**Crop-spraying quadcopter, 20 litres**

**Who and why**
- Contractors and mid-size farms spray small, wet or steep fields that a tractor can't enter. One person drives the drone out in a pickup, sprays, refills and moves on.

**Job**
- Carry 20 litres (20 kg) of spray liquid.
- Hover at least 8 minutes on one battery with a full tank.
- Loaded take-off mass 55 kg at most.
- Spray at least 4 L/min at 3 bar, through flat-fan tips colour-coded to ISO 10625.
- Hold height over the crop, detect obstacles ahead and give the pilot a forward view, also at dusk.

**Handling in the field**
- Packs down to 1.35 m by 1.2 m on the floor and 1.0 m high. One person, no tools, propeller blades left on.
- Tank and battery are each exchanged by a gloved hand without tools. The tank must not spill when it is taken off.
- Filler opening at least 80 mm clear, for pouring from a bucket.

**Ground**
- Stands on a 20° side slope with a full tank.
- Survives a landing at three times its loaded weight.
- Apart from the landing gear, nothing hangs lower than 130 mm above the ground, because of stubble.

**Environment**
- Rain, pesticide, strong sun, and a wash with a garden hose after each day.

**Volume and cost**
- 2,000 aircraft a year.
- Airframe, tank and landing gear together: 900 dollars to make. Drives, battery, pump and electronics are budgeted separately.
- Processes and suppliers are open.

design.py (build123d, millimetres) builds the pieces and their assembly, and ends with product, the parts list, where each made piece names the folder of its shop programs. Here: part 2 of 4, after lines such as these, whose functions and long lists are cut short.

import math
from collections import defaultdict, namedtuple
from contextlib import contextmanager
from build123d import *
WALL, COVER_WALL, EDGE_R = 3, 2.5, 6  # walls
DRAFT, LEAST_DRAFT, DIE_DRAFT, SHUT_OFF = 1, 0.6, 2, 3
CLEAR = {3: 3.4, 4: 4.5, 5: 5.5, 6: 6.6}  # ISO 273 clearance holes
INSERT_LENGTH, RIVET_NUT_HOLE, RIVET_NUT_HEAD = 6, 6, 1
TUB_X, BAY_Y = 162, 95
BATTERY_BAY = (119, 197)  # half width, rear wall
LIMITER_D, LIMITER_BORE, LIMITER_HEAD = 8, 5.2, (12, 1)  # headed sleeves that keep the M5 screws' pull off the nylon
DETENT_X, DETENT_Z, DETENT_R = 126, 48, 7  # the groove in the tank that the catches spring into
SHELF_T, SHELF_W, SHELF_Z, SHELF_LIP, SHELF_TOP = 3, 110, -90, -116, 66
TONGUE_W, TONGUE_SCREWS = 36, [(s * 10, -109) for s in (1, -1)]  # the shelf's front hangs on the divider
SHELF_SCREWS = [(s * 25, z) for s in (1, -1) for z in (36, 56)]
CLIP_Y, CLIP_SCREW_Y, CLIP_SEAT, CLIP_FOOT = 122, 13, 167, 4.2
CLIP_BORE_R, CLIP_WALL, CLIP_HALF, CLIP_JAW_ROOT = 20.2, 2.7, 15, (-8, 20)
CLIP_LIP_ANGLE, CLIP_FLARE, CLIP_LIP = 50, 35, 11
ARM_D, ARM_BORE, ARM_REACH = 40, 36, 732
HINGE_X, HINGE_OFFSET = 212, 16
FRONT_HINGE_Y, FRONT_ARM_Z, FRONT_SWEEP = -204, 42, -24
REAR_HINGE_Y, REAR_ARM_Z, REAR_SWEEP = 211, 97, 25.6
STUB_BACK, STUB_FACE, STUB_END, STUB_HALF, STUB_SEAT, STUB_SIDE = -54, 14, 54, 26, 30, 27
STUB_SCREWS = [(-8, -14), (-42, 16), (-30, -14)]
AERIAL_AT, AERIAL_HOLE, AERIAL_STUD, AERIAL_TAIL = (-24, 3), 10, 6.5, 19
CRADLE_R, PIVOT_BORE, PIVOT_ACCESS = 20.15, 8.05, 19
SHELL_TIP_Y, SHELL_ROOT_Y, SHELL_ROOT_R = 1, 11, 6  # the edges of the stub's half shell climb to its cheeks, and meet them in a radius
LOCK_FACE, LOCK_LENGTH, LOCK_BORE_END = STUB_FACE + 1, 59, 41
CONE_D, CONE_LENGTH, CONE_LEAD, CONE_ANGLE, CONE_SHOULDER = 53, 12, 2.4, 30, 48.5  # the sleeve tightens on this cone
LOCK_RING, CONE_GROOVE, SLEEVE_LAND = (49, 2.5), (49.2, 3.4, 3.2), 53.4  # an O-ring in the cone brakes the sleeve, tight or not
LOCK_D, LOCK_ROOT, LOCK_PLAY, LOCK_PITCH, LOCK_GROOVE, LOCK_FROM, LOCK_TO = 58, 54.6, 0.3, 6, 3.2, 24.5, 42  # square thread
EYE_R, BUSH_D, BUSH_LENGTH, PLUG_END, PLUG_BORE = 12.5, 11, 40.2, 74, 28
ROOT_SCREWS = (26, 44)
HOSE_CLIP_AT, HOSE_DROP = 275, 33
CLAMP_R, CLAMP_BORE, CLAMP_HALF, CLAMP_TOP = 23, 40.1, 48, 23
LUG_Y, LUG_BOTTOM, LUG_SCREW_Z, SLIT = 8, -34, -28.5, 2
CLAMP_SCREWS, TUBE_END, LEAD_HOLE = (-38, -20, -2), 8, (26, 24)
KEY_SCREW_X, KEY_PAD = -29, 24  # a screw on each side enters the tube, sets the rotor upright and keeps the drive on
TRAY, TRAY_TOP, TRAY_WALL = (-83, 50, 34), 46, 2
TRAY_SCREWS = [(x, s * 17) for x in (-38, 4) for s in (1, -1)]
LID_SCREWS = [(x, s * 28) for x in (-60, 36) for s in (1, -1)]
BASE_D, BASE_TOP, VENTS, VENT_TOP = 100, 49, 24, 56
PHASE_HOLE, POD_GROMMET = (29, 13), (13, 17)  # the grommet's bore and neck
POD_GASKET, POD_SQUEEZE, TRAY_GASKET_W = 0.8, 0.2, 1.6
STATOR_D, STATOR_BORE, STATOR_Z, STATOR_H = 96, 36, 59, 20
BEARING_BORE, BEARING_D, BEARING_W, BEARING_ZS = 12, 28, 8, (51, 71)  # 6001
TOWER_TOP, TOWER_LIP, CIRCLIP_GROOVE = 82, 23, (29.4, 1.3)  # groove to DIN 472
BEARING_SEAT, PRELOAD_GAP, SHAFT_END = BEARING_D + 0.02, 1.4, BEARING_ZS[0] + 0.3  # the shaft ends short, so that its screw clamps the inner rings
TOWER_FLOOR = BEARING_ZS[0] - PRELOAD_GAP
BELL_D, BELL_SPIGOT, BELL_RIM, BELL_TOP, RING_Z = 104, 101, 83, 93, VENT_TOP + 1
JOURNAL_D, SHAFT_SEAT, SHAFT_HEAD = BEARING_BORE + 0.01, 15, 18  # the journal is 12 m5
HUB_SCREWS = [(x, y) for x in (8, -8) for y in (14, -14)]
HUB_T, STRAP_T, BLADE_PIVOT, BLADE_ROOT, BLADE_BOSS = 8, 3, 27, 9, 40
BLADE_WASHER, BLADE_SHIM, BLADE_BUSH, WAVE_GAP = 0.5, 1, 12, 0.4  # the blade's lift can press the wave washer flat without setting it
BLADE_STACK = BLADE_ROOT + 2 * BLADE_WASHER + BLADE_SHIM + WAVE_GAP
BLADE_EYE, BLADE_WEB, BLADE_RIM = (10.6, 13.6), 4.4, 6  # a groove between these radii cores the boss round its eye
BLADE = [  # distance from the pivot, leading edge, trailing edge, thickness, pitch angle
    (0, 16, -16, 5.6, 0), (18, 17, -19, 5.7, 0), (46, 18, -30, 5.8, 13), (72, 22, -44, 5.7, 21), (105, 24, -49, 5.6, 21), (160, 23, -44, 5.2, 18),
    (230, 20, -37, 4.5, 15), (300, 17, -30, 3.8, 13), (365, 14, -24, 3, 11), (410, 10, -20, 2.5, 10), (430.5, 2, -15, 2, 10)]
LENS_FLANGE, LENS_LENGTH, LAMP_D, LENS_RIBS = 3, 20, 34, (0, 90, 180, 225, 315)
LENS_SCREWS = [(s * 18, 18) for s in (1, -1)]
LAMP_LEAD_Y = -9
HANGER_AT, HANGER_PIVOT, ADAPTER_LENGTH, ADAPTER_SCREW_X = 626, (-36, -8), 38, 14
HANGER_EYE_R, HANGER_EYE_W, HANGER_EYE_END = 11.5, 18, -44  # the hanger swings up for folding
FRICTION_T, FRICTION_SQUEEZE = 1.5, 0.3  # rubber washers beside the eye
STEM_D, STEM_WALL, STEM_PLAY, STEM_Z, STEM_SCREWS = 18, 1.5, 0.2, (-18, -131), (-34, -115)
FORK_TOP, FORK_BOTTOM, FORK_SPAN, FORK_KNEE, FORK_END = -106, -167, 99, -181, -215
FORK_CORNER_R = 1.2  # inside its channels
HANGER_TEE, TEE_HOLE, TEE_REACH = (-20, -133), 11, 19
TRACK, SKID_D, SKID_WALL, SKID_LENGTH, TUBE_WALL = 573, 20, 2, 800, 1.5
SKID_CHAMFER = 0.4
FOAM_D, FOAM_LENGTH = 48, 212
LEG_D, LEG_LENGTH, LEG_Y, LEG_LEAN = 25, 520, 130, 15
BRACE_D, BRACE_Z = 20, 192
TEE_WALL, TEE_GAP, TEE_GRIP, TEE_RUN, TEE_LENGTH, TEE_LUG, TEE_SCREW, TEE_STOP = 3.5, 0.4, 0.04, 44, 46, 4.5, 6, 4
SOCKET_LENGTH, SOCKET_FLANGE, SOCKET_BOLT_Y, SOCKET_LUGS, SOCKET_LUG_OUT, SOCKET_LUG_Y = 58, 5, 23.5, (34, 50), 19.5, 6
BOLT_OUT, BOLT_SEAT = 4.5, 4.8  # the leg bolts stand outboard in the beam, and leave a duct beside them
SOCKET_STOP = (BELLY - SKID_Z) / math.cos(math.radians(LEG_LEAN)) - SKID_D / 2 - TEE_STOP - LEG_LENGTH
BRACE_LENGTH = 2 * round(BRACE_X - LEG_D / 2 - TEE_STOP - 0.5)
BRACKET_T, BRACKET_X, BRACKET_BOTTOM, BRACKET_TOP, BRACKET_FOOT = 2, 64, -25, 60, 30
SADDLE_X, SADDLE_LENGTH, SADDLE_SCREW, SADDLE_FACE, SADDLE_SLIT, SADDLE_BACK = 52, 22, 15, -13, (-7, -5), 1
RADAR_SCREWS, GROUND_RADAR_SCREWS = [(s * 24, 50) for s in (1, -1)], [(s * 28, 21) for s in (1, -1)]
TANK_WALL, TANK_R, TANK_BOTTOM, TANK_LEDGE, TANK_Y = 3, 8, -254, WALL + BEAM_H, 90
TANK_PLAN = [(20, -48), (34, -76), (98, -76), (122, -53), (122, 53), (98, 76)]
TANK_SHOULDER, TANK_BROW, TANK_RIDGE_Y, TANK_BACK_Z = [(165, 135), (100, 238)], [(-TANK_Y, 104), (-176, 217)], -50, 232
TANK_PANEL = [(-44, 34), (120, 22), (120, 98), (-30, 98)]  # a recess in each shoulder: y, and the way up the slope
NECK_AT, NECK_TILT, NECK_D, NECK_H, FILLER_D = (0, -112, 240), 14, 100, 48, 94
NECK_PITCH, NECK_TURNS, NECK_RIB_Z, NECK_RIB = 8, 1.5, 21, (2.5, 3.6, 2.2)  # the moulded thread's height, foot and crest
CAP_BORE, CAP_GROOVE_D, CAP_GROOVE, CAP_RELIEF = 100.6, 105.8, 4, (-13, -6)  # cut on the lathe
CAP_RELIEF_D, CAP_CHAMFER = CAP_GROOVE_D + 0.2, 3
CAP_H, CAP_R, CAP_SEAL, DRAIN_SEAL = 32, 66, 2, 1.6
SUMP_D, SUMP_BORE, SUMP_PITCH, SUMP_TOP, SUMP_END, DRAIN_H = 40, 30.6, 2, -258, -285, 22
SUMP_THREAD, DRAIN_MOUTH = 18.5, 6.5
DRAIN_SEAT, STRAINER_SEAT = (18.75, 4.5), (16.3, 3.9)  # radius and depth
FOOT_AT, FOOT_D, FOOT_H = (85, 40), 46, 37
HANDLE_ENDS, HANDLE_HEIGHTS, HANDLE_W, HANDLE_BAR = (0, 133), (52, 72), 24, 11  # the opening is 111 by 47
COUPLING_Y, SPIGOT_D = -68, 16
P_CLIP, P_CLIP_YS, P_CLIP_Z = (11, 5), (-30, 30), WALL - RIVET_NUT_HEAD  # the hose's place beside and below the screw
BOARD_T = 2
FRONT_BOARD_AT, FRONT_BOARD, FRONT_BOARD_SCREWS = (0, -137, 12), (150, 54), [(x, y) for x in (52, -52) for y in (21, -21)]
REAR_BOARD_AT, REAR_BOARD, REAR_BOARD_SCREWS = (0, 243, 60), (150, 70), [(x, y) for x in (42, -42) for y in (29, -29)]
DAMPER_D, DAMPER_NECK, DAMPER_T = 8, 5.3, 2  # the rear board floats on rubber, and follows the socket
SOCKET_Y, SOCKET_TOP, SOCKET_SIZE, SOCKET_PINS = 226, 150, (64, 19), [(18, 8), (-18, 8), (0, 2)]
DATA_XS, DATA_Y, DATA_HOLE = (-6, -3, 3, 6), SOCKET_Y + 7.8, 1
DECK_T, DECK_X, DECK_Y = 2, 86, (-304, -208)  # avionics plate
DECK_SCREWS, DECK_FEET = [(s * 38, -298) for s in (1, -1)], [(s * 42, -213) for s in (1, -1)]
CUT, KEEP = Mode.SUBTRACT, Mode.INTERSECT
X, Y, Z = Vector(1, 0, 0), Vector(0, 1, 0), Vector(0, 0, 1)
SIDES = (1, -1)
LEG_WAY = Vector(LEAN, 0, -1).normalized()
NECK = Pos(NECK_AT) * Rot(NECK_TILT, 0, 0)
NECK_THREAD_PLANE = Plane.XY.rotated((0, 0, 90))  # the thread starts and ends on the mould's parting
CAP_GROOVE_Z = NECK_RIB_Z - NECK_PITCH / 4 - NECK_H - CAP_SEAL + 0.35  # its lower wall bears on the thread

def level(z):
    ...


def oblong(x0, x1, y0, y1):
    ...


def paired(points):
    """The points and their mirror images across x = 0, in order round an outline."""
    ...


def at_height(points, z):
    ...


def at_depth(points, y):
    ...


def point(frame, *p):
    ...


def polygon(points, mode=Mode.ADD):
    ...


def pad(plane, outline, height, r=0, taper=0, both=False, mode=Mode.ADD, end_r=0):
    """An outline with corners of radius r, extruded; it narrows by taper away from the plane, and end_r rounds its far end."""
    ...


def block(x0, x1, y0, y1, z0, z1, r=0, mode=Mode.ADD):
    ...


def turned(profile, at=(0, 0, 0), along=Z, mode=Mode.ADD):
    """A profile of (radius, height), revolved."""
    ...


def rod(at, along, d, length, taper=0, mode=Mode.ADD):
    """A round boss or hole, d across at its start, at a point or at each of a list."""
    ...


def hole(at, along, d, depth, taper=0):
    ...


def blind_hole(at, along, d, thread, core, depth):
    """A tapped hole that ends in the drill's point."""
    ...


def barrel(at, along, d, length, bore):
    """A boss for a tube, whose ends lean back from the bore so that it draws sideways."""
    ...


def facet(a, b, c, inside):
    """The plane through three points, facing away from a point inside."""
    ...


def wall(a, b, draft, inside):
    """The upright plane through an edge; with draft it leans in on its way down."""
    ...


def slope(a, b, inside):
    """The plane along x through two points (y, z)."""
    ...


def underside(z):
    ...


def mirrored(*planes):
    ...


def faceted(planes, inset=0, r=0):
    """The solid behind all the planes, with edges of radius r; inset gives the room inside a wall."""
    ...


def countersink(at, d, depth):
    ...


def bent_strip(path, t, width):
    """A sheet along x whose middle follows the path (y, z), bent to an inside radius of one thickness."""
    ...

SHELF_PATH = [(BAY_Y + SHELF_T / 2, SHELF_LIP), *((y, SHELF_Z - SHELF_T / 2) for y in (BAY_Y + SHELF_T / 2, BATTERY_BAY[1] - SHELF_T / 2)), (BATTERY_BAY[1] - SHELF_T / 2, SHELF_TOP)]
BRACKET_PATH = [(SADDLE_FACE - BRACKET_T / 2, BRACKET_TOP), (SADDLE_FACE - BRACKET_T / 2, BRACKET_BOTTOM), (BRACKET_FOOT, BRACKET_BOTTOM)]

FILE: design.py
def make_battery_shelf():
    with BuildPart() as shelf:
        bent_strip(SHELF_PATH, SHELF_T, SHELF_W)
        with BuildSketch(Plane.XZ.offset(-BATTERY_BAY[1])):
            with Locations(*SHELF_SCREWS):
                Circle(CLEAR[4] / 2)
            with Locations((0, -26)), GridLocations(30, 0, 3, 1):
                SlotOverall(80, 12, rotation=90)
        extrude(amount=SHELF_T, mode=CUT)
        with BuildSketch(level(SHELF_Z)):
            with Locations((0, (BAY_Y + BATTERY_BAY[1]) / 2)), GridLocations(30, 0, 3, 1):
                SlotOverall(50, 12, rotation=90)
        extrude(amount=-SHELF_T, mode=CUT)
        hole(at_depth(TONGUE_SCREWS, BAY_Y), Y, CLEAR[4], SHELF_T)
    return shelf.part


def make_avionics_plate():
    with BuildPart() as plate:
        pad(Plane.XY, paired([(DECK_X, DECK_Y[1]), (DECK_X, DECK_Y[0] + 26), (46, DECK_Y[0])]), DECK_T, 6)
        hole(at_height(DECK_SCREWS + DECK_FEET, 0), Z, CLEAR[3], DECK_T)
    return plate.part


CLIP_CENTRE = (HINGE_X + HINGE_OFFSET - CLIP_SEAT, REAR_ARM_Z - FRONT_ARM_Z)


def make_parking_clip():
    """x points away from the tub; the folded arm spreads both jaws by 5 mm as it snaps past their flared lips."""
    (x, y), middle = CLIP_CENTRE, CLIP_BORE_R + CLIP_WALL / 2
    lips = [Rot(0, 0, s * CLIP_LIP_ANGLE) * Pos(middle, 0) * Rot(0, 0, s * (CLIP_FLARE - CLIP_LIP_ANGLE)) for s in SIDES]
    with BuildPart() as jaws:
        with BuildSketch():
            Circle(CLIP_BORE_R + CLIP_WALL)
            Circle(CLIP_BORE_R, mode=CUT)
            polygon([(0, 0), *(tuple(lip.position * 3)[:2] for lip in lips)], CUT)
            with Locations(*(lip * Pos(CLIP_LIP / 2, 0) for lip in lips)):
                SlotCenterToCenter(CLIP_LIP, CLIP_WALL + 0.2)
        extrude(amount=CLIP_HALF, taper=LEAST_DRAFT)
        mirror(about=Plane.XY)
    with BuildPart() as clip:
        pad(Plane.XY, oblong(-2, CLIP_FOOT, -16, 24), CLIP_SCREW_Y + 6, taper=LEAST_DRAFT, both=True)
        pad(Plane.XY, [(1, -14), (8, -14), (x - 17, y - 13), (x - 21, y - 4), (x - 20.5, y + 7), (1, 22)], 6, taper=DRAFT, both=True)
        for s in SIDES:
            pad(level(6 * s), [(CLIP_FOOT + 0.2, -11.5), (6.6, -11.5), (x - 19.3, y - 11.6), (x - 22.3, y - 4), (x - 22, y + 2), (CLIP_FOOT + 0.2, 21)], -4.5 * s, 0.8, DRAFT, mode=CUT)
            hole((0, 0, s * CLIP_SCREW_Y), X, CLEAR[4], CLIP_FOOT)
        add(Pos(x, y) * jaws.part)
        split(bisect_by=Plane.YZ, keep=Keep.TOP)
    return clip.part


# Landing gear

def tube(d, thickness, length):
    with BuildPart() as piece:
        with BuildSketch():
            Circle(d / 2)
            Circle(d / 2 - thickness, mode=CUT)
        extrude(amount=length)
    return piece.part


def make_leg():
    return tube(LEG_D, TUBE_WALL, LEG_LENGTH)


def make_skid():
    with BuildPart() as skid:
        add(tube(SKID_D, SKID_WALL, SKID_LENGTH))
        chamfer(skid.edges().filter_by(GeomType.CIRCLE), SKID_CHAMFER)
    return skid.part


def make_brace():
    return tube(BRACE_D, TUBE_WALL, BRACE_LENGTH)


def make_skid_sleeve():
    with BuildPart() as sleeve:
        rod((0, 0, 0), Z, FOAM_D, FOAM_LENGTH)
        fillet(sleeve.edges().filter_by(GeomType.CIRCLE), 5)
        hole((0, 0, 0), Z, SKID_D - 0.4, FOAM_LENGTH)
    return sleeve.part


SOCKET_AXES = Plane((0, 0, 0), x_dir=Y, z_dir=LEG_WAY)  # y points outboard


def socket_bore(mode=CUT):
    rod(LEG_WAY * SOCKET_STOP, LEG_WAY, LEG_D, 14, mode=mode)
    rod(LEG_WAY * (SOCKET_STOP + 14), LEG_WAY, LEG_D + 0.1, SOCKET_LENGTH, mode=mode)
    pad(SOCKET_AXES.offset(SOCKET_LENGTH + 1), oblong(-1.3, 1.3, 0, 28), -33, taper=LEAST_DRAFT, mode=mode)


def socket_moulding():
    with BuildPart() as socket:
        barrel(LEG_WAY * -8, LEG_WAY, LEG_D + 2 * TEE_WALL, SOCKET_LENGTH + 8, LEG_D)
        pad(Plane.XZ, oblong(-15, 17.5, -SOCKET_FLANGE, 4), SOCKET_BOLT_Y + 7.5, 1.5, LEAST_DRAFT, both=True)
        for along in SOCKET_LUGS:
            lug = [SOCKET_AXES.from_local_coords((0, out, along + side)) for out, side in oblong(10, SOCKET_LUG_OUT + 5.5, -5.5, 5.5)]
            pad(Plane.XZ, [(p.X, p.Z) for p in lug], SOCKET_LUG_Y, 3.5, DRAFT, both=True)
            hole(SOCKET_AXES.from_local_coords((-SOCKET_LUG_Y, SOCKET_LUG_OUT, along)), Y, CLEAR[4], 2 * SOCKET_LUG_Y)
        split(bisect_by=Plane.XY, keep=Keep.BOTTOM)
        socket_bore()
        hole(LEG_WAY * SOCKET_STOP, -LEG_WAY, LEG_D - 3, 30, -2.5)
    return socket.part


def make_leg_socket():
    with BuildPart() as socket:
        add(socket_moulding())
        for s in SIDES:
            hole((BOLT_OUT, s * SOCKET_BOLT_Y, 0), -Z, LIMITER_D + 0.1, SOCKET_FLANGE)
    return socket.part


def tee_layout(through, branch, lean):
    """The way of a tee's branch, and its two pairs of screws."""
    way = Vector(math.cos(math.radians(lean)), math.sin(math.radians(lean)))
    sides = [Z.cross(way) * s * (branch / 2 + TEE_SCREW) for s in SIDES]
    return way, [[side + way * along for along in ((through / 2 + TEE_SCREW - side.X) / way.X, TEE_LENGTH - 6)] for side in sides]


def tee_bores(through, branch, lean, mode=CUT):
    way, stop = tee_layout(through, branch, lean)[0], through / 2 + TEE_STOP
    r = (branch - TEE_GRIP) / 2
    rod(Y * -60, Y, through - TEE_GRIP, 120, mode=mode)
    turned([(0, 0), (8.5, 0), (r - 1.5, stop - 1), (r, stop), (r, 100), (0, 100)], along=way, mode=mode)


def tee_half(through, branch, lean):
    """One of two shells round a tube along y and its branch. Two screws pass through it, and two cut their thread in it."""
    way, (passing, cutting) = tee_layout(through, branch, lean)
    with BuildPart() as half:
        barrel(Y * -TEE_RUN / 2, Y, through + 2 * TEE_WALL, TEE_RUN, through)
        turned([(0, 0), (12, 0), (branch / 2 + TEE_WALL, 19), (branch / 2 + TEE_WALL, TEE_LENGTH - 1.2), (branch / 2 - 0.5, TEE_LENGTH), (0, TEE_LENGTH)], along=way)
        rod(passing, Z, 9, TEE_LUG, DRAFT)
        rod(cutting, Z, 8.6, 12, DRAFT)
        tee_bores(through, branch, lean)
        hole(passing, Z, 3.8, TEE_LUG, -LEAST_DRAFT)
        hole([at + Z * TEE_LUG for at in passing], Z, 7.4, 12, -DRAFT)
        hole(cutting, Z, 2.75, 16, -LEAST_DRAFT)
        split(bisect_by=level(TEE_GAP), keep=Keep.TOP)
    return half.part


SKID_TEE, BRACE_TEE_A, BRACE_TEE_B = (SKID_D, LEG_D, 0), (LEG_D, BRACE_D, LEG_LEAN), (LEG_D, BRACE_D, -LEG_LEAN)


def make_skid_tee_half():
    return tee_half(*SKID_TEE)


def make_brace_tee_half_a():
    return tee_half(*BRACE_TEE_A)


def make_brace_tee_half_b():
    return tee_half(*BRACE_TEE_B)


def make_radar_bracket():
    """Its origin lies on the brace's axis."""
    with BuildPart() as bracket:
        bent_strip(BRACKET_PATH, BRACKET_T, 2 * BRACKET_X)
        outline = [(BRACKET_X, -50), (BRACKET_X, 23), (36, 30), (34, BRACKET_TOP - 1), (15, BRACKET_TOP - 1), (10, 42)]
        pad(Plane.XZ, paired(outline), 50, 5, both=True, mode=KEEP)
        for x, z in RADAR_SCREWS + [(i * SADDLE_X, k * SADDLE_SCREW) for i in SIDES for k in SIDES]:
            hole((x, 0, z), -Y, CLEAR[4], 20)
        for x, y in GROUND_RADAR_SCREWS:
            hole((x, y, 0), -Z, CLEAR[4], 40)
    return bracket.part


def saddle_section():
    """A collar whose slit the upper of its two screws draws shut."""
    with BuildSketch() as section:
        with BuildSketch() as foot:
            polygon(oblong(SADDLE_FACE, SADDLE_BACK, -SADDLE_SCREW - 5, SADDLE_SCREW + 5))
            fillet(foot.vertices(), 2)
        Circle(BRACE_D / 2 + 2.5)
        Circle(BRACE_D / 2 + 0.05, mode=CUT)
    return section.sketch


def make_radar_saddle():
    with BuildPart() as saddle:
        extrude(Plane.YZ * saddle_section(), amount=SADDLE_LENGTH / 2, both=True)
        block(-SADDLE_LENGTH, SADDLE_LENGTH, *SADDLE_SLIT, 0, 30, mode=CUT)
        hole([(0, SADDLE_BACK, s * SADDLE_SCREW) for s in SIDES], -Y, 4, SADDLE_BACK - SADDLE_FACE)
        hole((0, SADDLE_SLIT[0], SADDLE_SCREW), -Y, CLEAR[4], 10)
    return saddle.part


# Tank

def flat_at(part, z):
    return part.faces().filter_by(Plane.XY).filter_by(lambda f: abs(f.center().Z - z) < 0.01)[0]


def shoulder_panel(shoulder, side, inset):
    """The recess in a shoulder; it runs out to the rear, the way that the mould opens."""
    along = Z.cross(shoulder.z_dir).normalized()
    with BuildPart() as panel:
        pad(Plane(shoulder.origin + along * TANK_Y, x_dir=along, z_dir=shoulder.z_dir).offset(1 - inset), TANK_PANEL, -4, 14, 65)
    return panel.part if side > 0 else panel.part.mirror(Plane.YZ)


def tank_body(inset=0):
    """A wide top that rests on the beams, and a grooved trunk that hangs between them."""
    inside, (x, z) = (0, 0, 150), TANK_SHOULDER[0]
    seat = Plane(NECK)
    ridge = seat.intersect(Axis((0, TANK_RIDGE_Y, 0), Z))
    flank = [(x, -TANK_Y, z), (x - 4, TANK_Y, z)]
    sides = [wall(*flank, 0, inside), facet(*flank, (TANK_SHOULDER[1][0], 0, TANK_SHOULDER[1][1]), inside)]
    back, front = (slope((s * TANK_Y, 0), (s * TANK_Y, 1), inside) for s in SIDES)
    with BuildPart() as top:
        add(faceted([underside(TANK_LEDGE), seat, slope((ridge.Y, ridge.Z), (TANK_Y, TANK_BACK_Z), inside), back, *mirrored(*sides)], inset))
        add(faceted([-front, -slope(*TANK_BROW, inside)], -inset), mode=CUT)
        nook = top.edges().filter_by(Axis.X).sort_by_distance((0, *TANK_BROW[0]))[0]
        corners = [edge.center() for edge in top.edges() if edge != nook]
        fillet(nook, 16 + inset)
        fillet([top.edges().sort_by_distance(p)[0] for p in corners], TANK_R - inset)
        for s in SIDES:
            add(shoulder_panel(sides[1], s, inset), mode=CUT)
    with BuildPart() as trunk:
        with BuildSketch(level(TANK_BOTTOM + inset)) as plan:
            polygon(paired(TANK_PLAN))
            fillet(plan.vertices(), 14)
            if inset:
                offset(amount=-inset)
        extrude(amount=TANK_LEDGE - TANK_BOTTOM + 10, dir=Z)
        fillet(trunk.edges().group_by(Axis.Z)[0], TANK_R - inset)
        hole([(s * DETENT_X, -TANK_Y, DETENT_Z) for s in SIDES], Y, 2 * (DETENT_R + inset), 2 * TANK_Y)
        rod((0, 0, TANK_BOTTOM + inset), -Z, SUMP_D - 2 * inset, 90)
        fillet(flat_at(trunk, TANK_BOTTOM + inset).inner_wires()[0].edges(), 3 + inset)
    with BuildPart() as tank:
        add([top.part, trunk.part])
        fillet(flat_at(tank, TANK_LEDGE + inset).inner_wires()[0].edges(), 5 + inset)
    return tank.part


def make_tank():
    with BuildPart() as tank:
        add(tank_body())
        add(tank_body(TANK_WALL), mode=CUT)
        split(bisect_by=level(SUMP_TOP), keep=Keep.TOP)
        hole(point(NECK, 0, 0, 1), -Plane(NECK).z_dir, FILLER_D, TANK_WALL + 2)
        hole((0, COUPLING_Y, TANK_LEDGE - 1), Z, SPIGOT_D + 0.5, TANK_WALL + 2)
    return tank.part


def coil(section, pitch, start, turns, plane=Plane.XY, mode=Mode.ADD):
    """A section (radius, height), wound round the plane's normal from that height on."""
    face = Face(Wire.make_polygon([(r, 0, z) for r, z in section]))
    for k in range(math.ceil(turns)):
        turn = Solid.sweep(face, Edge.make_helix(pitch, pitch * min(1, turns - k), section[0][0]), is_frenet=True)
        add(plane.location * Pos(0, 0, start + k * pitch) * turn, mode=mode)


def thread_ends(d, chamfer_size, mouth, start, end):
    """The mouth and the relief of an inside thread. Both are chamfered past its root, so that its rib runs out without a fin."""
    r = d / 2
    turned([(0, mouth), (r, mouth), (r - chamfer_size, mouth + chamfer_size), (r - chamfer_size, start - chamfer_size), (r, start), (r, end), (0, end)], mode=CUT)


def make_tank_neck():
    """Its spigot centres it in the tank's opening; the plain end above the thread leads the cap on square."""
    r, bore, (height, foot, crest) = NECK_D / 2, FILLER_D / 2, NECK_RIB
    with BuildPart() as neck:
        turned([(bore - 2.4, -2.5), (bore - 0.2, -2.5), (bore - 0.2, 0), (r + 5, 0), (r + 5, 2.5), (r, 3), (r, NECK_H), (bore + 0.2, NECK_H), (bore - 0.3, 3), (bore - 2.3, 2)])
        coil([(r - 0.2, -foot / 2), (r + height, -crest / 2), (r + height, crest / 2), (r - 0.2, foot / 2)], NECK_PITCH, NECK_RIB_Z, NECK_TURNS, NECK_THREAD_PLANE)
    return neck.part


def make_sump_neck():
    r, lip, height = SUMP_D / 2, DRAIN_SEAT[0] - 0.2, SUMP_TOP - SUMP_END
    with BuildPart() as neck:
        turned([(STRAINER_SEAT[0], 0), (lip, 0), (lip, 5), (r, 6.2), (r, height), (r - TANK_WALL - 0.3, height), (r - TANK_WALL - 0.4, height + 2),
                (SUMP_BORE / 2 + 0.3, height + 2), (SUMP_BORE / 2, STRAINER_SEAT[1]), STRAINER_SEAT])
    return neck.part


def filler_cap_moulding():
    """z = 0 is the inside of its top."""
    r, outer = CAP_BORE / 2, CAP_GROOVE_D / 2 + 2.5
    with BuildPart() as cap:
        turned([(6, 0), (r, 0), (r + 0.3, 1 - CAP_H), (r + 1.3, -CAP_H), (outer - 0.3, -CAP_H), (outer, 0),
                (CAP_R - 5.2, 0), (CAP_R - 4.8, -14), (CAP_R - 2.6, -14), (CAP_R - 3, 1.5), (CAP_R - 4.5, WALL), (6, WALL)])
        for inner in (13, r - 6):  # hub and rim of the wheel on its top
            turned([(inner, WALL), (inner + 5, WALL), (inner + 4.8, WALL + 1), (inner + 0.2, WALL + 1)])
        for k in range(10):
            spoke = Rot(0, 0, 36 * k)
            pad(Plane(spoke * Pos(0, 0, -14)), oblong(CAP_R - 4.7, CAP_R, -9, 9), 15, 1.5, 2)
            if k % 2:
                pad(Plane(spoke * Pos(0, 0, WALL)), oblong(15, r - 3, -4, 4), 1, taper=10)
    return cap.part


def make_filler_cap():
    with BuildPart() as cap:
        add(filler_cap_moulding())
        thread_ends(CAP_RELIEF_D, CAP_CHAMFER, -CAP_H, *CAP_RELIEF)
        coil(oblong(NECK_D / 2 - 1, CAP_GROOVE_D / 2, -CAP_GROOVE / 2, CAP_GROOVE / 2), NECK_PITCH, CAP_GROOVE_Z - NECK_PITCH, 3.6, mode=CUT)
    return cap.part


def make_cap_seal():
    return tube(CAP_BORE + 0.4, 5.3, 1.5 * CAP_SEAL)


def drain_cap_moulding():
    r, seat, mouth = SUMP_D / 2, DRAIN_SEAT[0], DRAIN_H - DRAIN_MOUTH
    with BuildPart() as cap:
        turned([(0, -WALL), (r + 2.2, -WALL), (r + 3.2, -2), (r + 3.6, DRAIN_H), (r + 0.7, DRAIN_H), (r + 0.5, mouth), (seat + 0.15, mouth), (seat, 0), (0, 0)])
        for place in PolarLocations(r + 3.4, 12).locations:
            rod(place.position + Z * DRAIN_H, -Z, 3.4, DRAIN_H, DRAFT)
    return cap.part


def make_drain_cap():
    with BuildPart() as cap:
        add(drain_cap_moulding())
        hole(Z * DRAIN_SEAT[1], Z, SUMP_D, DRAIN_H)
    return cap.part


def make_drain_seal():
    return tube(2 * DRAIN_SEAT[0] + 0.2, 4, 2)


def make_tank_foot():
    r = FOOT_D / 2
    with BuildPart() as foot:
        turned([(0, -FOOT_H), (r - 2.5, -FOOT_H), (r - 0.7, 2 - FOOT_H), (r, 0), (r - 2.5, 0), (r - 3.2, 3.5 - FOOT_H), (r - 4.2, 2.5 - FOOT_H), (0, 2.5 - FOOT_H)])
    return foot.part


RIDGE_Z = NECK_AT[2] + (TANK_RIDGE_Y - NECK_AT[1]) * math.tan(math.radians(NECK_TILT))
HANDLE = Plane((0, TANK_RIDGE_Y, RIDGE_Z), x_dir=(0, TANK_Y - TANK_RIDGE_Y, TANK_BACK_Z - RIDGE_Z), z_dir=X).location


def make_tank_handle():
    """A loop for a gloved hand, welded along its whole sole. x runs back along the tank's top, y up from it."""
    (front, back), (low, high), half = HANDLE_ENDS, HANDLE_HEIGHTS, HANDLE_W / 2

    def arch(inset, foot):
        return [(front + inset, foot), (front + inset, low - inset), (back - inset, high - 1.2 * inset), (back - inset, foot)]

    with BuildPart() as handle:
        pad(Plane.XY, arch(0, 0), half, 3, LEAST_DRAFT, both=True)
        for s in SIDES:
            pad(level(half * s), arch(HANDLE_BAR, 3), -half * s, 3, DRAFT, mode=CUT)
            pad(level(half * s), arch(2.6, 3.5) + arch(HANDLE_BAR - 2.6, 3.5)[::-1], (1.5 - half) * s, 2.5, DRAFT, mode=CUT)
    return handle.part


# Arms

def stub_channel(mode=CUT):
    """The open side of a stub as cast: a lead channel, and the cradle that the arm lies in."""
    pad(Plane.YZ.offset(STUB_BACK - 5), [(-21, -18.4), (STUB_SIDE + 8, -19.9), (STUB_SIDE + 8, 19.9), (-21, 18.4)], STUB_FACE - STUB_BACK, 1.5, mode=mode)
    pad(Plane.YZ.offset(-4), [(0, -19.6), (STUB_SIDE + 8, -20), (STUB_SIDE + 8, 20), (0, 19.6)], STUB_FACE + 5, mode=mode)
    pad(Plane.YZ.offset(STUB_FACE), [(0, -19.6), (16, -20), (16, 20), (0, 19.6)], STUB_END, mode=mode)
    with BuildPart() as cradle:
        rod((-4, 0, 0), X, 2 * 19.6, STUB_END + 10)
        split(bisect_by=Plane.XZ, keep=Keep.TOP)
    add(cradle.part, mode=mode)


def thread_groove(plane, r0, r1, start, turns):
    """Cuts the groove of the lock's square thread round the plane's normal."""
    coil(oblong(r0, r1, -LOCK_GROOVE / 2, LOCK_GROOVE / 2), LOCK_PITCH, start, turns, plane, CUT)


LOCK_PLANE = Plane.YZ.offset(LOCK_FACE)


def stub_casting(stock=0):
    r, tongue = LOCK_D / 2 + stock, LOCK_ROOT / 2 - 0.1
    with BuildPart() as stub:
        turned([(0, 0), (STUB_HALF - 2, 0), (tongue, STUB_FACE - 3), (tongue, LOCK_FROM), (r, LOCK_FROM + r - tongue), (r, LOCK_TO - r + tongue), (tongue, LOCK_TO), (tongue, STUB_END - 1),
                (tongue - 1, STUB_END), (19, STUB_END + 0.5), (0, STUB_END + 0.5)], along=X)
        with BuildSketch() as shell:
            root, tip = STUB_FACE - 0.5, STUB_END + 1
            polygon([(0, -LOCK_D), (tip, -LOCK_D), (tip, SHELL_TIP_Y), (root, SHELL_ROOT_Y), (root, STUB_SIDE), (0, STUB_SIDE)])
            fillet(shell.vertices().sort_by_distance((root, SHELL_ROOT_Y))[0], SHELL_ROOT_R)
        extrude(amount=LOCK_D, both=True, mode=KEEP)
        outline = [(STUB_BACK + 21, -STUB_SIDE), (STUB_FACE, -STUB_SIDE), (STUB_FACE, STUB_SIDE), (STUB_BACK + 4, STUB_SIDE), (STUB_BACK, STUB_SIDE - 8)]
        pad(Plane.XY, outline, STUB_HALF, 1, DRAFT, both=True)
        for s in SIDES:
            rod(at_height(STUB_SCREWS, s * STUB_HALF), s * Z, 13, STUB_SEAT - STUB_HALF, 5)
            hole(at_height(STUB_SCREWS, s * STUB_SEAT), Z * -s, 3.8, 8, 3)
        stub_channel()
    return stub.part


def make_hinge_stub():
    with BuildPart() as stub:
        add(stub_casting())
        thread_groove(LOCK_PLANE, LOCK_ROOT / 2, LOCK_D / 2 + 1, LOCK_PITCH, 4)
        block(STUB_BACK, STUB_END + 1, 0, STUB_SIDE, -CRADLE_R, CRADLE_R, mode=CUT)
        hole((-6, 0, 0), X, 2 * CRADLE_R, STUB_END + 7)
        hole((0, HINGE_OFFSET, -STUB_SEAT), Z, PIVOT_BORE, 2 * STUB_SEAT)
        hole((*AERIAL_AT, -STUB_SEAT), Z, AERIAL_HOLE, 2 * STUB_SEAT)
        hole(at_height(STUB_SCREWS, -STUB_SEAT), Z, 5, 2 * STUB_SEAT)
    return stub.part


def root_bore(mode=CUT):
    rod((PLUG_END + 1, 0, 0), -X, PLUG_BORE + 1.5, PLUG_END + 1, 1.2, mode)


def root_casting():
    plug = ARM_BORE / 2 - 0.1
    with BuildPart() as root:
        turned([(0, -5), (ARM_D / 2 - 0.1, -5), (ARM_D / 2 - 0.1, STUB_FACE - 0.5), (plug, STUB_FACE), (plug, PLUG_END - 1.5), (plug - 1.5, PLUG_END), (0, PLUG_END)], along=X)
        pad(Plane.XY, [(11, -30), (90, -30), (90, 30), (-4, 30)], 25, taper=DIE_DRAFT, both=True, mode=KEEP)
        root_bore()
        turned([(0, -ARM_D / 2), (EYE_R - 0.7, -ARM_D / 2), (EYE_R, 0), (EYE_R - 0.7, ARM_D / 2), (0, ARM_D / 2)], (0, HINGE_OFFSET, 0))
        for s in SIDES:
            hole((0, HINGE_OFFSET, 0), s * Z, BUSH_D - 2.4, ARM_D / 2, -2.2)
    return root.part


def make_root_fitting():
    with BuildPart() as root:
        add(root_casting())
        hole((0, HINGE_OFFSET, -ARM_D / 2), Z, BUSH_D, ARM_D)
        for x in ROOT_SCREWS:
            hole((x, 10, 0), Y, 4, 10)
    return root.part


def bush(d, bore, length, lead=0.3, angle=45):
    with BuildPart() as piece:
        turned([(bore / 2, 0), (d / 2, 0), (d / 2, length - lead / math.tan(math.radians(angle))), (d / 2 - lead, length), (bore / 2, length)])
    return piece.part


PIVOT_BUSH = (BUSH_D + 0.02, PIVOT_BORE, BUSH_LENGTH)
LOCK_CONE = (CONE_D, ARM_D + 0.1, CONE_LENGTH)
BLADE_SLEEVE = (BLADE_BUSH - 0.1, 6.1, BLADE_STACK)
BEARING_SPACER = (16, BEARING_BORE + 0.1, BEARING_ZS[1] - BEARING_ZS[0] - BEARING_W)  # between the inner rings


def make_pivot_bush():
    return bush(*PIVOT_BUSH)


def make_arm_tube():
    with BuildPart() as arm_tube:
        with BuildSketch(Plane.YZ.offset(STUB_FACE)):
            Circle(ARM_D / 2)
            Circle(ARM_BORE / 2, mode=CUT)
        extrude(amount=ARM_REACH + TUBE_END - STUB_FACE)
        for x in ROOT_SCREWS:
            hole((x, 10, 0), Y, 4.2, 11)
        hole((ARM_REACH + KEY_SCREW_X, -ARM_D, 0), Y, 4.1, 2 * ARM_D)
    return arm_tube.part


def make_lock_cone():
    root, start, width = CONE_GROOVE
    with BuildPart() as cone:
        add(bush(*LOCK_CONE, CONE_LEAD, CONE_ANGLE))
        turned(oblong(root / 2, CONE_D, start, start + width), mode=CUT)
    return cone.part


def on_cone(r):
    """The point of the sleeve's inner cone at that radius."""
    return r, CONE_SHOULDER + (CONE_D / 2 - r) / math.tan(math.radians(CONE_ANGLE))


def sleeve_moulding():
    r, bore, neck = LOCK_D / 2, LOCK_ROOT / 2, ARM_D / 2 + 0.15
    with BuildPart() as sleeve:
        turned([(bore - 0.1, 0), (r + 3.4, 0), (r + 2.6, LOCK_BORE_END + 3), (r + 0.5, LOCK_LENGTH - 6), (neck + 4.5, LOCK_LENGTH), (neck + 0.5, LOCK_LENGTH),
                (neck, LOCK_LENGTH - 0.5), (neck, LOCK_LENGTH - 3.3), on_cone(CONE_D / 2 - CONE_LEAD - 0.3), on_cone(CONE_D / 2)])
        rod([place.position for place in PolarLocations(r + 2.1, 16).locations], Z, 4.6, LOCK_BORE_END - 3, DRAFT)
    return sleeve.part


SLEEVE_RELIEF = (LOCK_TO - LOCK_FACE + 2, LOCK_TO - LOCK_FACE + 11)
SLEEVE_RELIEF_D, SLEEVE_CHAMFER = LOCK_D + 2 * LOCK_PLAY, 2
SLEEVE_BORE = [((LOCK_ROOT + LOCK_PLAY) / 2, z) for z in (0, LOCK_BORE_END)] + [(SLEEVE_LAND / 2, z) for z in (LOCK_BORE_END + 1.5, CONE_SHOULDER - 0.3)]

def make_lock_sleeve():
    """Screwed onto the stub, it tightens on the arm's cone and wedges the arm into the cradle; screwed off, it rides on the arm."""
    with BuildPart() as sleeve:
        add(sleeve_moulding())
        turned([(0, 0), *SLEEVE_BORE, (0, SLEEVE_BORE[-1][1])], mode=CUT)
        thread_ends(SLEEVE_RELIEF_D, SLEEVE_CHAMFER, 0, *SLEEVE_RELIEF)
        thread_groove(Plane.XY, LOCK_ROOT / 2 - 1, (LOCK_D + LOCK_PLAY) / 2, -LOCK_PITCH / 2, 6)
    return sleeve.part


def make_hose_clip():
    with BuildPart() as clip:
        with BuildSketch():
            Circle(ARM_D / 2 + 2)
            with Locations((0, -HOSE_DROP + 6)):
                SlotOverall(25, 13, rotation=90)
            Circle(ARM_D / 2 - 0.5, mode=CUT)
            with Locations((0, -HOSE_DROP)):
                Circle(4, mode=CUT)
        extrude(amount=5, both=True)
    return clip.part


# Drives

def clamp_section(ring, *outlines):
    """A ring for the arm tube, with two lugs below."""
    with BuildSketch() as section:
        for outline, r in (*outlines, (oblong(-LUG_Y, LUG_Y, LUG_BOTTOM, 0), 2)):
            with BuildSketch() as lobe:
                polygon(outline)
                fillet(lobe.vertices(), r)
        Circle(ring)
        Circle(CLAMP_BORE / 2, mode=CUT)
    return section.sketch


def slit_lugs(xs):
    block(-60, 60, -SLIT / 2, SLIT / 2, LUG_BOTTOM, 0, mode=CUT)
    for way, d in ((Y, CLEAR[4]), (-Y, 4)):
        hole([(x, 0, LUG_SCREW_Z) for x in xs], way, d, LUG_Y)


def arm_clamp_section():
    return clamp_section(CLAMP_R - 0.2, (oblong(-22, 22, 0, CLAMP_TOP), 1.5), (oblong(-KEY_PAD, KEY_PAD, -5, 5), 1))


def make_arm_clamp():
    with BuildPart() as clamp:
        extrude(Plane.YZ * arm_clamp_section(), amount=CLAMP_HALF, both=True)
        slit_lugs(CLAMP_SCREWS)
        hole((LEAD_HOLE[0], 0, 0), Z, LEAD_HOLE[1], CLAMP_TOP)
        hole((KEY_SCREW_X, -KEY_PAD, 0), Y, 4, 2 * KEY_PAD)
        for x, y in TRAY_SCREWS:
            blind_hole((x, y, CLAMP_TOP), -Z, 4, 7, 3.3, 9.5)
        for y, z in LENS_SCREWS:
            blind_hole((CLAMP_HALF, y, z), -X, 3, 7, 2.5, 10)
    return clamp.part


def tray_outline(inset=0):
    return oblong(TRAY[0] + inset, TRAY[1] - inset, inset - TRAY[2], TRAY[2] - inset)


def tray_casting():
    """The screw bosses stand a gasket higher than the rim, and carry the motor."""
    height = TRAY_TOP - CLAMP_TOP
    with BuildPart() as tray:
        pad(level(TRAY_TOP), tray_outline(), -height, 10, DIE_DRAFT)
        for x in range(-48, 21, 8):
            pad(level(TRAY_TOP), oblong(x - 1.6, x + 1.6, -TRAY[2] - 1.6, TRAY[2] + 1.6), 6 - height, taper=DIE_DRAFT)
        pad(level(TRAY_TOP), tray_outline(TRAY_WALL), TRAY_WALL - height, 8, 2.2, mode=CUT)
        split(bisect_by=level(TRAY_TOP - POD_GASKET), keep=Keep.BOTTOM)
        for x, y in LID_SCREWS:
            rod((x, y, TRAY_TOP), -Z, 8.6, height - 1, -DIE_DRAFT)
        rod((LEAD_HOLE[0], 0, CLAMP_TOP), Z, LEAD_HOLE[1], WALL, 5)
        hole((LEAD_HOLE[0], 0, CLAMP_TOP + WALL), -Z, POD_GROMMET[1], WALL, 3)
    return tray.part


def make_tray_gasket():
    with BuildPart() as gasket:
        pad(Plane.XY, tray_outline(), POD_GASKET + POD_SQUEEZE, 10)
        pad(Plane.XY, tray_outline(TRAY_GASKET_W), POD_GASKET + POD_SQUEEZE, 10 - TRAY_GASKET_W, mode=CUT)
    return gasket.part


def make_controller_tray():
    with BuildPart() as tray:
        add(tray_casting())
        for x, y in LID_SCREWS + TRAY_SCREWS:
            hole((x, y, CLAMP_TOP), Z, CLEAR[4], TRAY_TOP - CLAMP_TOP)
    return tray.part


def base_casting():
    with BuildPart() as base:
        pad(level(TRAY_TOP), tray_outline(), BASE_TOP - TRAY_TOP, 10, DIE_DRAFT)
        rod((0, 0, TRAY_TOP), Z, BASE_D + 1, BASE_TOP - TRAY_TOP, 4)
        for y in range(-18, 19, 6):
            pad(level(BASE_TOP), oblong(TRAY[0] + 3, -BELL_D / 2 - 3, y - 1.2, y + 1.2), 5, taper=4)
        for x, y in LID_SCREWS:
            rod((x, y, BASE_TOP), Z, 10, 3.5, 5)
        for tooth in PolarLocations(BASE_D / 2 - 1, VENTS, start_angle=180 / VENTS).locations:  # cooling air enters between these
            if all((tooth.position - Vector(boss)).length > 10 for boss in LID_SCREWS):
                pad(Plane(Pos(0, 0, BASE_TOP) * tooth), oblong(-1.1, 1.1, -4, 4), VENT_TOP - BASE_TOP, 0.8, 3)
        turned([(0, BASE_TOP), (19.8, BASE_TOP), (19.4, STATOR_Z + 0.5), (18.9, STATOR_Z + 0.5), (18.4, TOWER_TOP), (0, TOWER_TOP)])
        turned([(0, TRAY_TOP), (TOWER_LIP / 2 - 0.4, TRAY_TOP), (TOWER_LIP / 2, TOWER_FLOOR + 0.5), (12.6, TOWER_FLOOR + 0.5), (13.6, TOWER_TOP), (0, TOWER_TOP)], mode=CUT)
        hole((*PHASE_HOLE, BASE_TOP), -Z, POD_GROMMET[1], BASE_TOP - TRAY_TOP, 3)
    return base.part


def make_motor_base():
    groove = BEARING_ZS[1] + BEARING_W
    with BuildPart() as base:
        add(base_casting())
        seat = STATOR_BORE / 2 - 0.02
        turned([(seat, STATOR_Z), (22, STATOR_Z), (22, TOWER_TOP), (seat - 0.5, TOWER_TOP), (seat, TOWER_TOP - 0.5)], mode=CUT)
        turned([(0, TOWER_FLOOR), (BEARING_SEAT / 2, TOWER_FLOOR), (BEARING_SEAT / 2, TOWER_TOP - 0.5), (BEARING_SEAT / 2 + 0.5, TOWER_TOP), (0, TOWER_TOP)], mode=CUT)
        hole((0, 0, groove), Z, *CIRCLIP_GROOVE)
        for x, y in LID_SCREWS:
            hole((x, y, TRAY_TOP), Z, 4, 8)
    return base.part


def bell_casting():
    r, spigot = BELL_D / 2, BELL_SPIGOT / 2
    with BuildPart() as bell:
        turned([(6.6, BELL_RIM + 1), (11, BELL_RIM + 1), (11.5, BELL_TOP - 6.5), (20.5, BELL_TOP - 6.5), (22, BELL_TOP - 2.5), (47, BELL_RIM + 3), (48, BELL_RIM + 2), (48.4, BELL_RIM - 3),
                (spigot + 0.3, BELL_RIM - 3), (spigot + 0.5, BELL_RIM - 0.3), (r, BELL_RIM - 0.3), (r - 0.2, BELL_RIM + 3), (r - 2, BELL_RIM + 5), (23, BELL_TOP), (7.1, BELL_TOP)])
        for k in range(6):
            pad(Plane(Rot(0, 0, 60 * k) * Pos(0, 0, BELL_TOP)), [(27, -8), (43, -15), (43, 15), (27, 8)], -7.6, 3, 4, mode=CUT)
    return bell.part


def make_motor_bell():
    with BuildPart() as bell:
        add(bell_casting())
        turned(oblong(BELL_SPIGOT / 2 - 0.02, BELL_D, BELL_RIM - 4, BELL_RIM), mode=CUT)
        hole((0, 0, BELL_RIM), Z, SHAFT_SEAT, 11)
        for y, x in HUB_SCREWS:
            hole((x, y, BELL_RIM), Z, 4, 11)
    return bell.part


SHAFT_PROFILE = [  # radius and height, from the lower end up to the head
    (JOURNAL_D / 2 - 0.5, SHAFT_END), (JOURNAL_D / 2, SHAFT_END + 0.5), (JOURNAL_D / 2, BEARING_ZS[1] + BEARING_W),
    (SHAFT_SEAT / 2 - 0.3, BEARING_ZS[1] + BEARING_W), (SHAFT_SEAT / 2 + 0.02, BEARING_ZS[1] + BEARING_W + 1), (SHAFT_SEAT / 2 + 0.02, BELL_TOP),
    (SHAFT_HEAD / 2, BELL_TOP), (SHAFT_HEAD / 2, BELL_TOP + 3)]
SHAFT_HOLE = (5, 11, 4.2, 15)


def make_motor_shaft():
    with BuildPart() as shaft:
        turned([(0, SHAFT_END), *SHAFT_PROFILE, (0, SHAFT_PROFILE[-1][1])])
        blind_hole((0, 0, SHAFT_END), Z, *SHAFT_HOLE)
    return shaft.part


def make_bearing_spacer():
    return bush(*BEARING_SPACER)


def make_hub_plate():
    with BuildPart() as plate:
        with BuildSketch() as plan:
            SlotCenterToCenter(2 * BLADE_PIVOT, 24)
            Circle(25)
            fillet(plan.vertices().filter_by(lambda v: abs(v.Y) > 1 and abs(v.X) < BLADE_PIVOT - 1), 4)
            Circle(SHAFT_HEAD / 2 + 0.03, mode=CUT)
            with GridLocations(2 * BLADE_PIVOT, 0, 2, 1):
                Circle(3, mode=CUT)
        extrude(amount=HUB_T)
        for at in at_height(HUB_SCREWS, HUB_T):
            countersink(at, 4, HUB_T)
    return plate.part


def make_hub_strap():
    with BuildPart() as strap:
        with BuildSketch():
            SlotCenterToCenter(2 * BLADE_PIVOT, 24)
            SlotOverall(28, 9, mode=CUT)
            with GridLocations(2 * BLADE_PIVOT, 0, 2, 1):
                Circle(3.15, mode=CUT)
        extrude(amount=STRAP_T)
    return strap.part


def make_blade_bush():
    return bush(*BLADE_SLEEVE)


def aerofoil_point(row, angle):
    """A point round a blade's section: the leading edge at 0 degrees, the back at 90, the trailing edge at 180."""
    x, leading, trailing, thickness, pitch = row
    c, s = math.cos(math.radians(angle)), math.sin(math.radians(angle))
    y = (leading + trailing) / 2 + (leading - trailing) / 2 * c
    camber = 0.002 * pitch * (leading - trailing) * s * s
    return Vector(x, y, y * math.tan(math.radians(pitch)) + camber + thickness / 2 * s * (1 + 0.35 * c))


def make_blade_ccw():
    # Blades are weighed and paired to 0.2 g, and each bell is balanced with its magnets on
    with BuildPart() as piece:
        sections = [Edge.make_spline([aerofoil_point(row, 90 + 30 * k) for k in range(12)], periodic=True, parameters=list(range(13))) for row in BLADE]
        loft([Face(Wire(section)) for section in sections])
        r, half, rim, (inner, outer) = BLADE_BOSS / 2, BLADE_ROOT / 2, BLADE_RIM / 2, BLADE_EYE
        turned([(0, -half), (inner + 1, -half), (inner + 1, -rim), (r - 0.05, -rim), (r, 0), (r - 0.05, rim), (inner + 1, rim), (inner + 1, half), (0, half)])
        for s in SIDES:
            hole((0, 0, 0), s * Z, BLADE_BUSH + 0.1, half, -LEAST_DRAFT)
            turned([(inner, half), (inner + 0.5, BLADE_WEB / 2), (outer - 0.5, BLADE_WEB / 2), (outer, half)], along=s * Z, mode=CUT)
    return piece.part


def make_blade_cw():
    with BuildPart() as piece:
        add(make_blade_ccw())
        mirror(about=Plane.XZ, mode=Mode.REPLACE)
    return piece.part


LENS_OUTLINE = paired([(9, -32), (CLAMP_R, -12), (CLAMP_R, CLAMP_TOP - 0.5)])


def make_lamp_gasket():
    """It shuts the lamp's back; the leads are sealed in its slot."""
    with BuildPart() as gasket:
        pad(Plane.XY, LENS_OUTLINE, POD_GASKET + POD_SQUEEZE, 4)
        hole(at_height(LENS_SCREWS, 0), Z, CLEAR[3], 2)
        block(-4, 4, LAMP_LEAD_Y - 2, LAMP_LEAD_Y + 2, 0, 2, 1.5, CUT)
    return gasket.part


def make_lamp_lens():
    """z points out along the arm, y up."""
    r = LAMP_D / 2
    with BuildPart() as lens:
        pad(Plane.XY, LENS_OUTLINE, LENS_FLANGE, 4, DRAFT)
        turned([(0, 1), (r + 3, 1), (r + 1, LENS_LENGTH - 5), (r - 3, LENS_LENGTH - 1), (0, LENS_LENGTH)])
        turned([(0, 0), (r + 0.15, 0), (r + 0.1, 1.6), (r - 1, 1.6), (r - 1.8, LENS_LENGTH - 6), (r - 4.4, LENS_LENGTH - 3.6), (0, LENS_LENGTH - 2.8)], mode=CUT)
        pad(level(LENS_FLANGE), oblong(-1.2, 1.2, -31, -r - 0.5), 9, taper=2)
        for angle in LENS_RIBS:
            pad(Plane(Rot(0, 0, angle) * Pos(0, 0, LENS_FLANGE)), oblong(r + 0.5, r + 5, -1.2, 1.2), 11, taper=2)
        for x, y in LENS_SCREWS:
            hole((x, y, 0), Z, CLEAR[3], LENS_FLANGE, -DRAFT)
    return lens.part


def make_lamp_board():
    with BuildPart() as board:
        rod((0, 0, 0), Z, LAMP_D, 1.6)
    return board.part


def power_board(size, *holes):
    with BuildPart() as board:
        with BuildSketch():
            Rectangle(*size)
            for d, spots in holes:
                with Locations(*spots):
                    Circle(d / 2, mode=CUT)
        extrude(amount=BOARD_T)
    return board.part


def make_front_board():
    return power_board(FRONT_BOARD, (3.2, FRONT_BOARD_SCREWS))


def make_rear_board():
    data = (DATA_HOLE, [(x, DATA_Y - REAR_BOARD_AT[1]) for x in DATA_XS])
    return power_board(REAR_BOARD, (DAMPER_NECK, REAR_BOARD_SCREWS), data, *((d, [(x, SOCKET_Y - REAR_BOARD_AT[1])]) for x, d in SOCKET_PINS))


# Spray hangers

ADAPTER_SLOT, ADAPTER_FLOOR = HANGER_EYE_W + 2 * (FRICTION_T - FRICTION_SQUEEZE), HANGER_PIVOT[0] + HANGER_EYE_R


def adapter_section():
    y, z = HANGER_PIVOT
    return clamp_section(CLAMP_R + 1, (oblong(y - 7, 0, z - 7, z + 7), 6.5), (oblong(ADAPTER_FLOOR, 0, z - HANGER_EYE_R, 16), 2))


def make_nozzle_adapter():
    y, z = HANGER_PIVOT
    with BuildPart() as adapter:
        extrude(Plane.YZ * adapter_section(), amount=ADAPTER_LENGTH / 2, both=True)
        block(-ADAPTER_SLOT / 2, ADAPTER_SLOT / 2, y - 10, ADAPTER_FLOOR, z - 10, z + 10, mode=CUT)
        hole((-ADAPTER_LENGTH / 2, y, z), X, 5.1, ADAPTER_LENGTH)
        slit_lugs([s * ADAPTER_SCREW_X for s in SIDES])
    return adapter.part


def hanger_eye_bore(mode=CUT):
    """The stem's socket, and the hollow above it."""
    with BuildPart() as core:
        turned([(0, STEM_Z[0]), (8.8, STEM_Z[0]), (8.5, 3), (4, 8.5), (0, 8.5)])
        pad(level(STEM_Z[0]), oblong(-6.3, 6.3, -12, 12), 30, taper=DRAFT, mode=KEEP)
        rod(Z * STEM_Z[0], -Z, STEM_D + STEM_PLAY, STEM_Z[0] - HANGER_EYE_END + 1, -LEAST_DRAFT)
    add(core.part, mode=mode)


def make_hanger_eye():
    """One corner is round; the flats beside it stop the hanger down and up."""
    r = HANGER_EYE_R
    with BuildPart() as head:
        with BuildSketch() as outline:
            polygon(oblong(-r, r, STEM_Z[0] + 2, r))
            fillet(outline.vertices().group_by(Axis.Y)[-1].sort_by(Axis.X)[-1], r)
        extrude(amount=HANGER_EYE_W / 2, taper=DRAFT)
        mirror(about=Plane.XY)
    with BuildPart() as eye:
        add(Plane.YZ.location * head.part)
        barrel((0, 0, HANGER_EYE_END), Z, 2 * r - 0.2, STEM_Z[0] - HANGER_EYE_END + 4, STEM_D + 3)
        hanger_eye_bore()
        hole(X * -r, X, 5.2, 2 * r)
        for s in SIDES:
            hole((0, 3.6 - r, r - 3.6), X * s, 2.4, r, -DRAFT)
        hole((-r, 0, STEM_SCREWS[0]), X, CLEAR[3], 2 * r)
    return eye.part


def make_hanger_stem():
    with BuildPart() as stem:
        add(Pos(0, 0, STEM_Z[1]) * tube(STEM_D, STEM_WALL, STEM_Z[0] - STEM_Z[1]))
        for z in STEM_SCREWS:
            hole((-STEM_D, 0, z), X, 3.2, 2 * STEM_D)
    return stem.part


def fork_hollows(mode=CUT):
    """The channels under the fork's arms, and the seats of the nozzles."""
    with BuildPart() as channels:
        for s in SIDES:
            pad(level(FORK_END - 1), oblong(s * 10.6, s * (FORK_SPAN - 8.5), -6.2, 6.2), 70, 2, LEAST_DRAFT)
        pad(Plane.XZ, paired([(0, FORK_BOTTOM + 20), (FORK_SPAN, FORK_KNEE - 5), (FORK_SPAN, FORK_END - 1)]), 10, both=True, mode=KEEP)
        fillet([edge for roof in channels.faces().group_by(Axis.Z)[-1] for edge in roof.edges()], FORK_CORNER_R)
    add(channels.part, mode=mode)
    turned([(0, FORK_END - 1), (8.8, FORK_END - 1), (7.9, STEM_Z[1] - 4), (6.5, STEM_Z[1] - 2), (6.4, STEM_Z[1]), (0, STEM_Z[1])], mode=mode)
    for s in SIDES:
        rod((s * FORK_SPAN, 0, FORK_END - 1), Z, 13.4, FORK_KNEE - FORK_END - 2, LEAST_DRAFT, mode)
        rod((s * FORK_SPAN, 0, FORK_KNEE - 4), Z, CLEAR[4], 4, mode=mode)


def fork_moulding():
    r = HANGER_EYE_R
    with BuildPart() as fork:
        barrel((0, 0, FORK_BOTTOM), Z, 2 * r, FORK_TOP - FORK_BOTTOM, STEM_D + 3)
        pad(Plane.XZ, paired([(0, FORK_BOTTOM + 23), (FORK_SPAN, FORK_KNEE - 2), (FORK_SPAN, FORK_KNEE - 16), (0, FORK_BOTTOM + 3)]), 8.5, taper=DRAFT, both=True)
        for s in SIDES:
            barrel((s * FORK_SPAN, 0, FORK_END), Z, 19, FORK_KNEE - FORK_END, 17)
        hole(Z * STEM_Z[1], Z, STEM_D + STEM_PLAY, FORK_TOP - STEM_Z[1] + 1, -LEAST_DRAFT)
        fork_hollows()
        hole((0, -r, HANGER_TEE[1] - TEE_HOLE), Y, CLEAR[3], 2 * r)
    return fork.part


def make_hanger_fork():
    with BuildPart() as fork:
        add(fork_moulding())
        hole((-HANGER_EYE_R, 0, STEM_SCREWS[1]), X, CLEAR[3], 2 * HANGER_EYE_R)
    return fork.part


# Standard parts

HEADS = {"ISO4762": {3: (5.5, 3, 2.5), 4: (7, 4, 3), 5: (8.5, 5, 4)},  # across, high, key
         "ISO7380": {3: (5.7, 1.65, 2), 4: (7.6, 2.2, 2.5), 5: (9.5, 2.75, 3), 6: (10.5, 3.3, 4), 8: (14, 4.4, 5)}}
NUTS = {3: (5.5, 2.4, 4), 4: (7, 3.2, 5), 5: (8, 4.7, 6.2), 8: (13, 6.8, 9.2)}  # across flats, hexagon's height, height


def hexagon(at, along, across, height, mode=Mode.ADD):
    with BuildSketch(Plane(Vector(at), z_dir=along)) as flats:
        RegularPolygon(across / 2, 6, major_radius=False)
    extrude(flats.sketch, amount=height, mode=mode)


def make_screw(standard, d, length):
    across, high, key = HEADS[standard][d]
    crown = [(across / 2, 0.9 * high), (0.45 * across, high)] if standard == "ISO4762" else [(across / 2, 0.25 * high), (0.42 * across, 0.65 * high), (0.25 * across, high)]
    with BuildPart() as screw:
        turned([(0, -length), (0.38 * d, -length), (d / 2, 0.12 * d - length), (d / 2, 0), (across / 2, 0), *crown, (0, high)])
        hexagon((0, 0, high), -Z, key, 0.55 * high, CUT)
    return screw.part


def make_countersunk_screw(d, length):
    r = 1.12 * d
    with BuildPart() as screw:
        turned([(0, -length), (0.4 * d, -length), (d / 2, 0.1 * d - length), (d / 2, d / 2 - r), (r, 0), (0, 0)])
        hexagon((0, 0, 0), -Z, HEADS["ISO7380"][d][2], 0.4 * d, CUT)
    return screw.part


def make_tapping_screw():
    with BuildPart() as screw:
        turned([(0, -16), (0.35, -16), (1.75, -13.2), (1.75, 0), (3.3, 0), (3.3, 1.7), (2.25, 2.9), (0, 2.9)])
        for angle in (0, 90):
            pad(Plane(Pos(0, 0, 1) * Rot(0, 0, angle)), oblong(-1.8, 1.8, -0.4, 0.4), 2, mode=CUT)
    return screw.part


def make_locknut(d):
    across, body, high = NUTS[d]
    with BuildPart() as nut:
        hexagon((0, 0, 0), Z, across, body)
        rod((0, 0, body), Z, 0.94 * across, high - body, 15)
        hole((0, 0, 0), Z, d, high)
    return nut.part


def ring(d, bore, z0, z1):
    with BuildPart() as piece:
        turned(oblong(bore / 2, d / 2, z0, z1))
    return piece.part


def make_insert(d):
    return ring(d + 1, d, -INSERT_LENGTH, 0)


def make_rivet_nut():  # drawn before its neck is upset
    with BuildPart() as nut:
        turned([(2, -10), (2.55, -10), (2.95, -9.6), (2.95, 0), (4.5, 0), (4.5, RIVET_NUT_HEAD), (2.35, RIVET_NUT_HEAD), (2.35, -5.5), (2, -5.5)])
    return nut.part


def make_pillar(length):
    """Its origin is the middle of its top."""
    with BuildPart() as pillar:
        hexagon((0, 0, 0), -Z, 5.5, length)
        rod(Z * -length, -Z, 3, 6)
        hole((0, 0, 0), -Z, 3, 8)
    return pillar.part


def make_board_damper():
    with BuildPart() as damper:
        turned(oblong(1.55, DAMPER_D / 2, -DAMPER_T, BOARD_T + DAMPER_T))
        turned([(DAMPER_NECK / 2, 0), (DAMPER_D, 0), (DAMPER_D, BOARD_T + DAMPER_T), (2.9, BOARD_T + DAMPER_T), (3.3, BOARD_T), (DAMPER_NECK / 2, BOARD_T)], mode=CUT)
    return damper.part


def make_leg_washer():
    return ring(10, 5.3, 0, 1)


def make_bearing_inner_ring():
    return ring(17.1, BEARING_BORE, 0, BEARING_W)


def make_bearing_outer_ring():
    with BuildPart() as outer:
        turned([(8.6, 0.3), (11.5, 0.3), (11.5, 0), (BEARING_D / 2, 0), (BEARING_D / 2, BEARING_W), (11.5, BEARING_W), (11.5, BEARING_W - 0.3), (8.6, BEARING_W - 0.3)])
    return outer.part


def make_circlip():
    with BuildPart() as circlip:
        turned(oblong(12, CIRCLIP_GROOVE[0] / 2, 0, 1.2))
        block(0, 20, -4, 4, 0, 1.2, mode=CUT)
    return circlip.part


def make_thrust_washer():
    return ring(15, 5.3, -1.2, 0)


def make_blade_washer():
    return ring(24, BLADE_BUSH + 0.1, 0, BLADE_WASHER)


def make_blade_shim():
    return ring(18, BLADE_BUSH, 0, BLADE_SHIM)


def wave_washer(d, bore, thickness, height):
    """Three waves, at their working height."""
    wave, turns = (height - thickness) / 2, [math.radians(10 * k) for k in range(36)]
    edges = [Edge.make_spline([(r * math.cos(a), r * math.sin(a), wave + wave * math.cos(3 * a)) for a in turns], periodic=True) for r in (bore / 2, d / 2)]
    with BuildPart() as washer:
        extrude(Face.make_surface_from_curves(*edges), amount=thickness, dir=Z)
    return washer.part


def make_wave_washer():
    return wave_washer(18, 12.2, 0.2, WAVE_GAP)


def make_preload_washer():
    return wave_washer(27.6, 23, 0.3, PRELOAD_GAP)


def make_lock_ring():
    bore, cord = LOCK_RING
    with BuildPart() as o_ring:
        Torus((bore + cord) / 2, cord / 2)
    return o_ring.part


def make_friction_washer():
    return ring(13, 5.3, 0, FRICTION_T)


def make_p_clip():
    x, drop = P_CLIP
    with BuildPart() as clip:
        block(-6, x, -5, 5, -2, 0)
        rod((x, -5, -drop), Y, 9.8, 10)
        hole((x, -5, -drop), Y, 8, 10)
        hole((0, 0, 0), -Z, CLEAR[4], 2)
    return clip.part


def round_grommet(bore, neck, panel=WALL):
    r = neck / 2
    with BuildPart() as grommet:
        turned([(bore / 2, -2), (r - 0.5, -2), (r + 1, 0), (r, 0), (r, panel), (r + 2, panel), (r + 2, panel + 1.5), (bore / 2, panel + 1.5)])
    return grommet.part


def make_grommet():
    return round_grommet(6, 11)
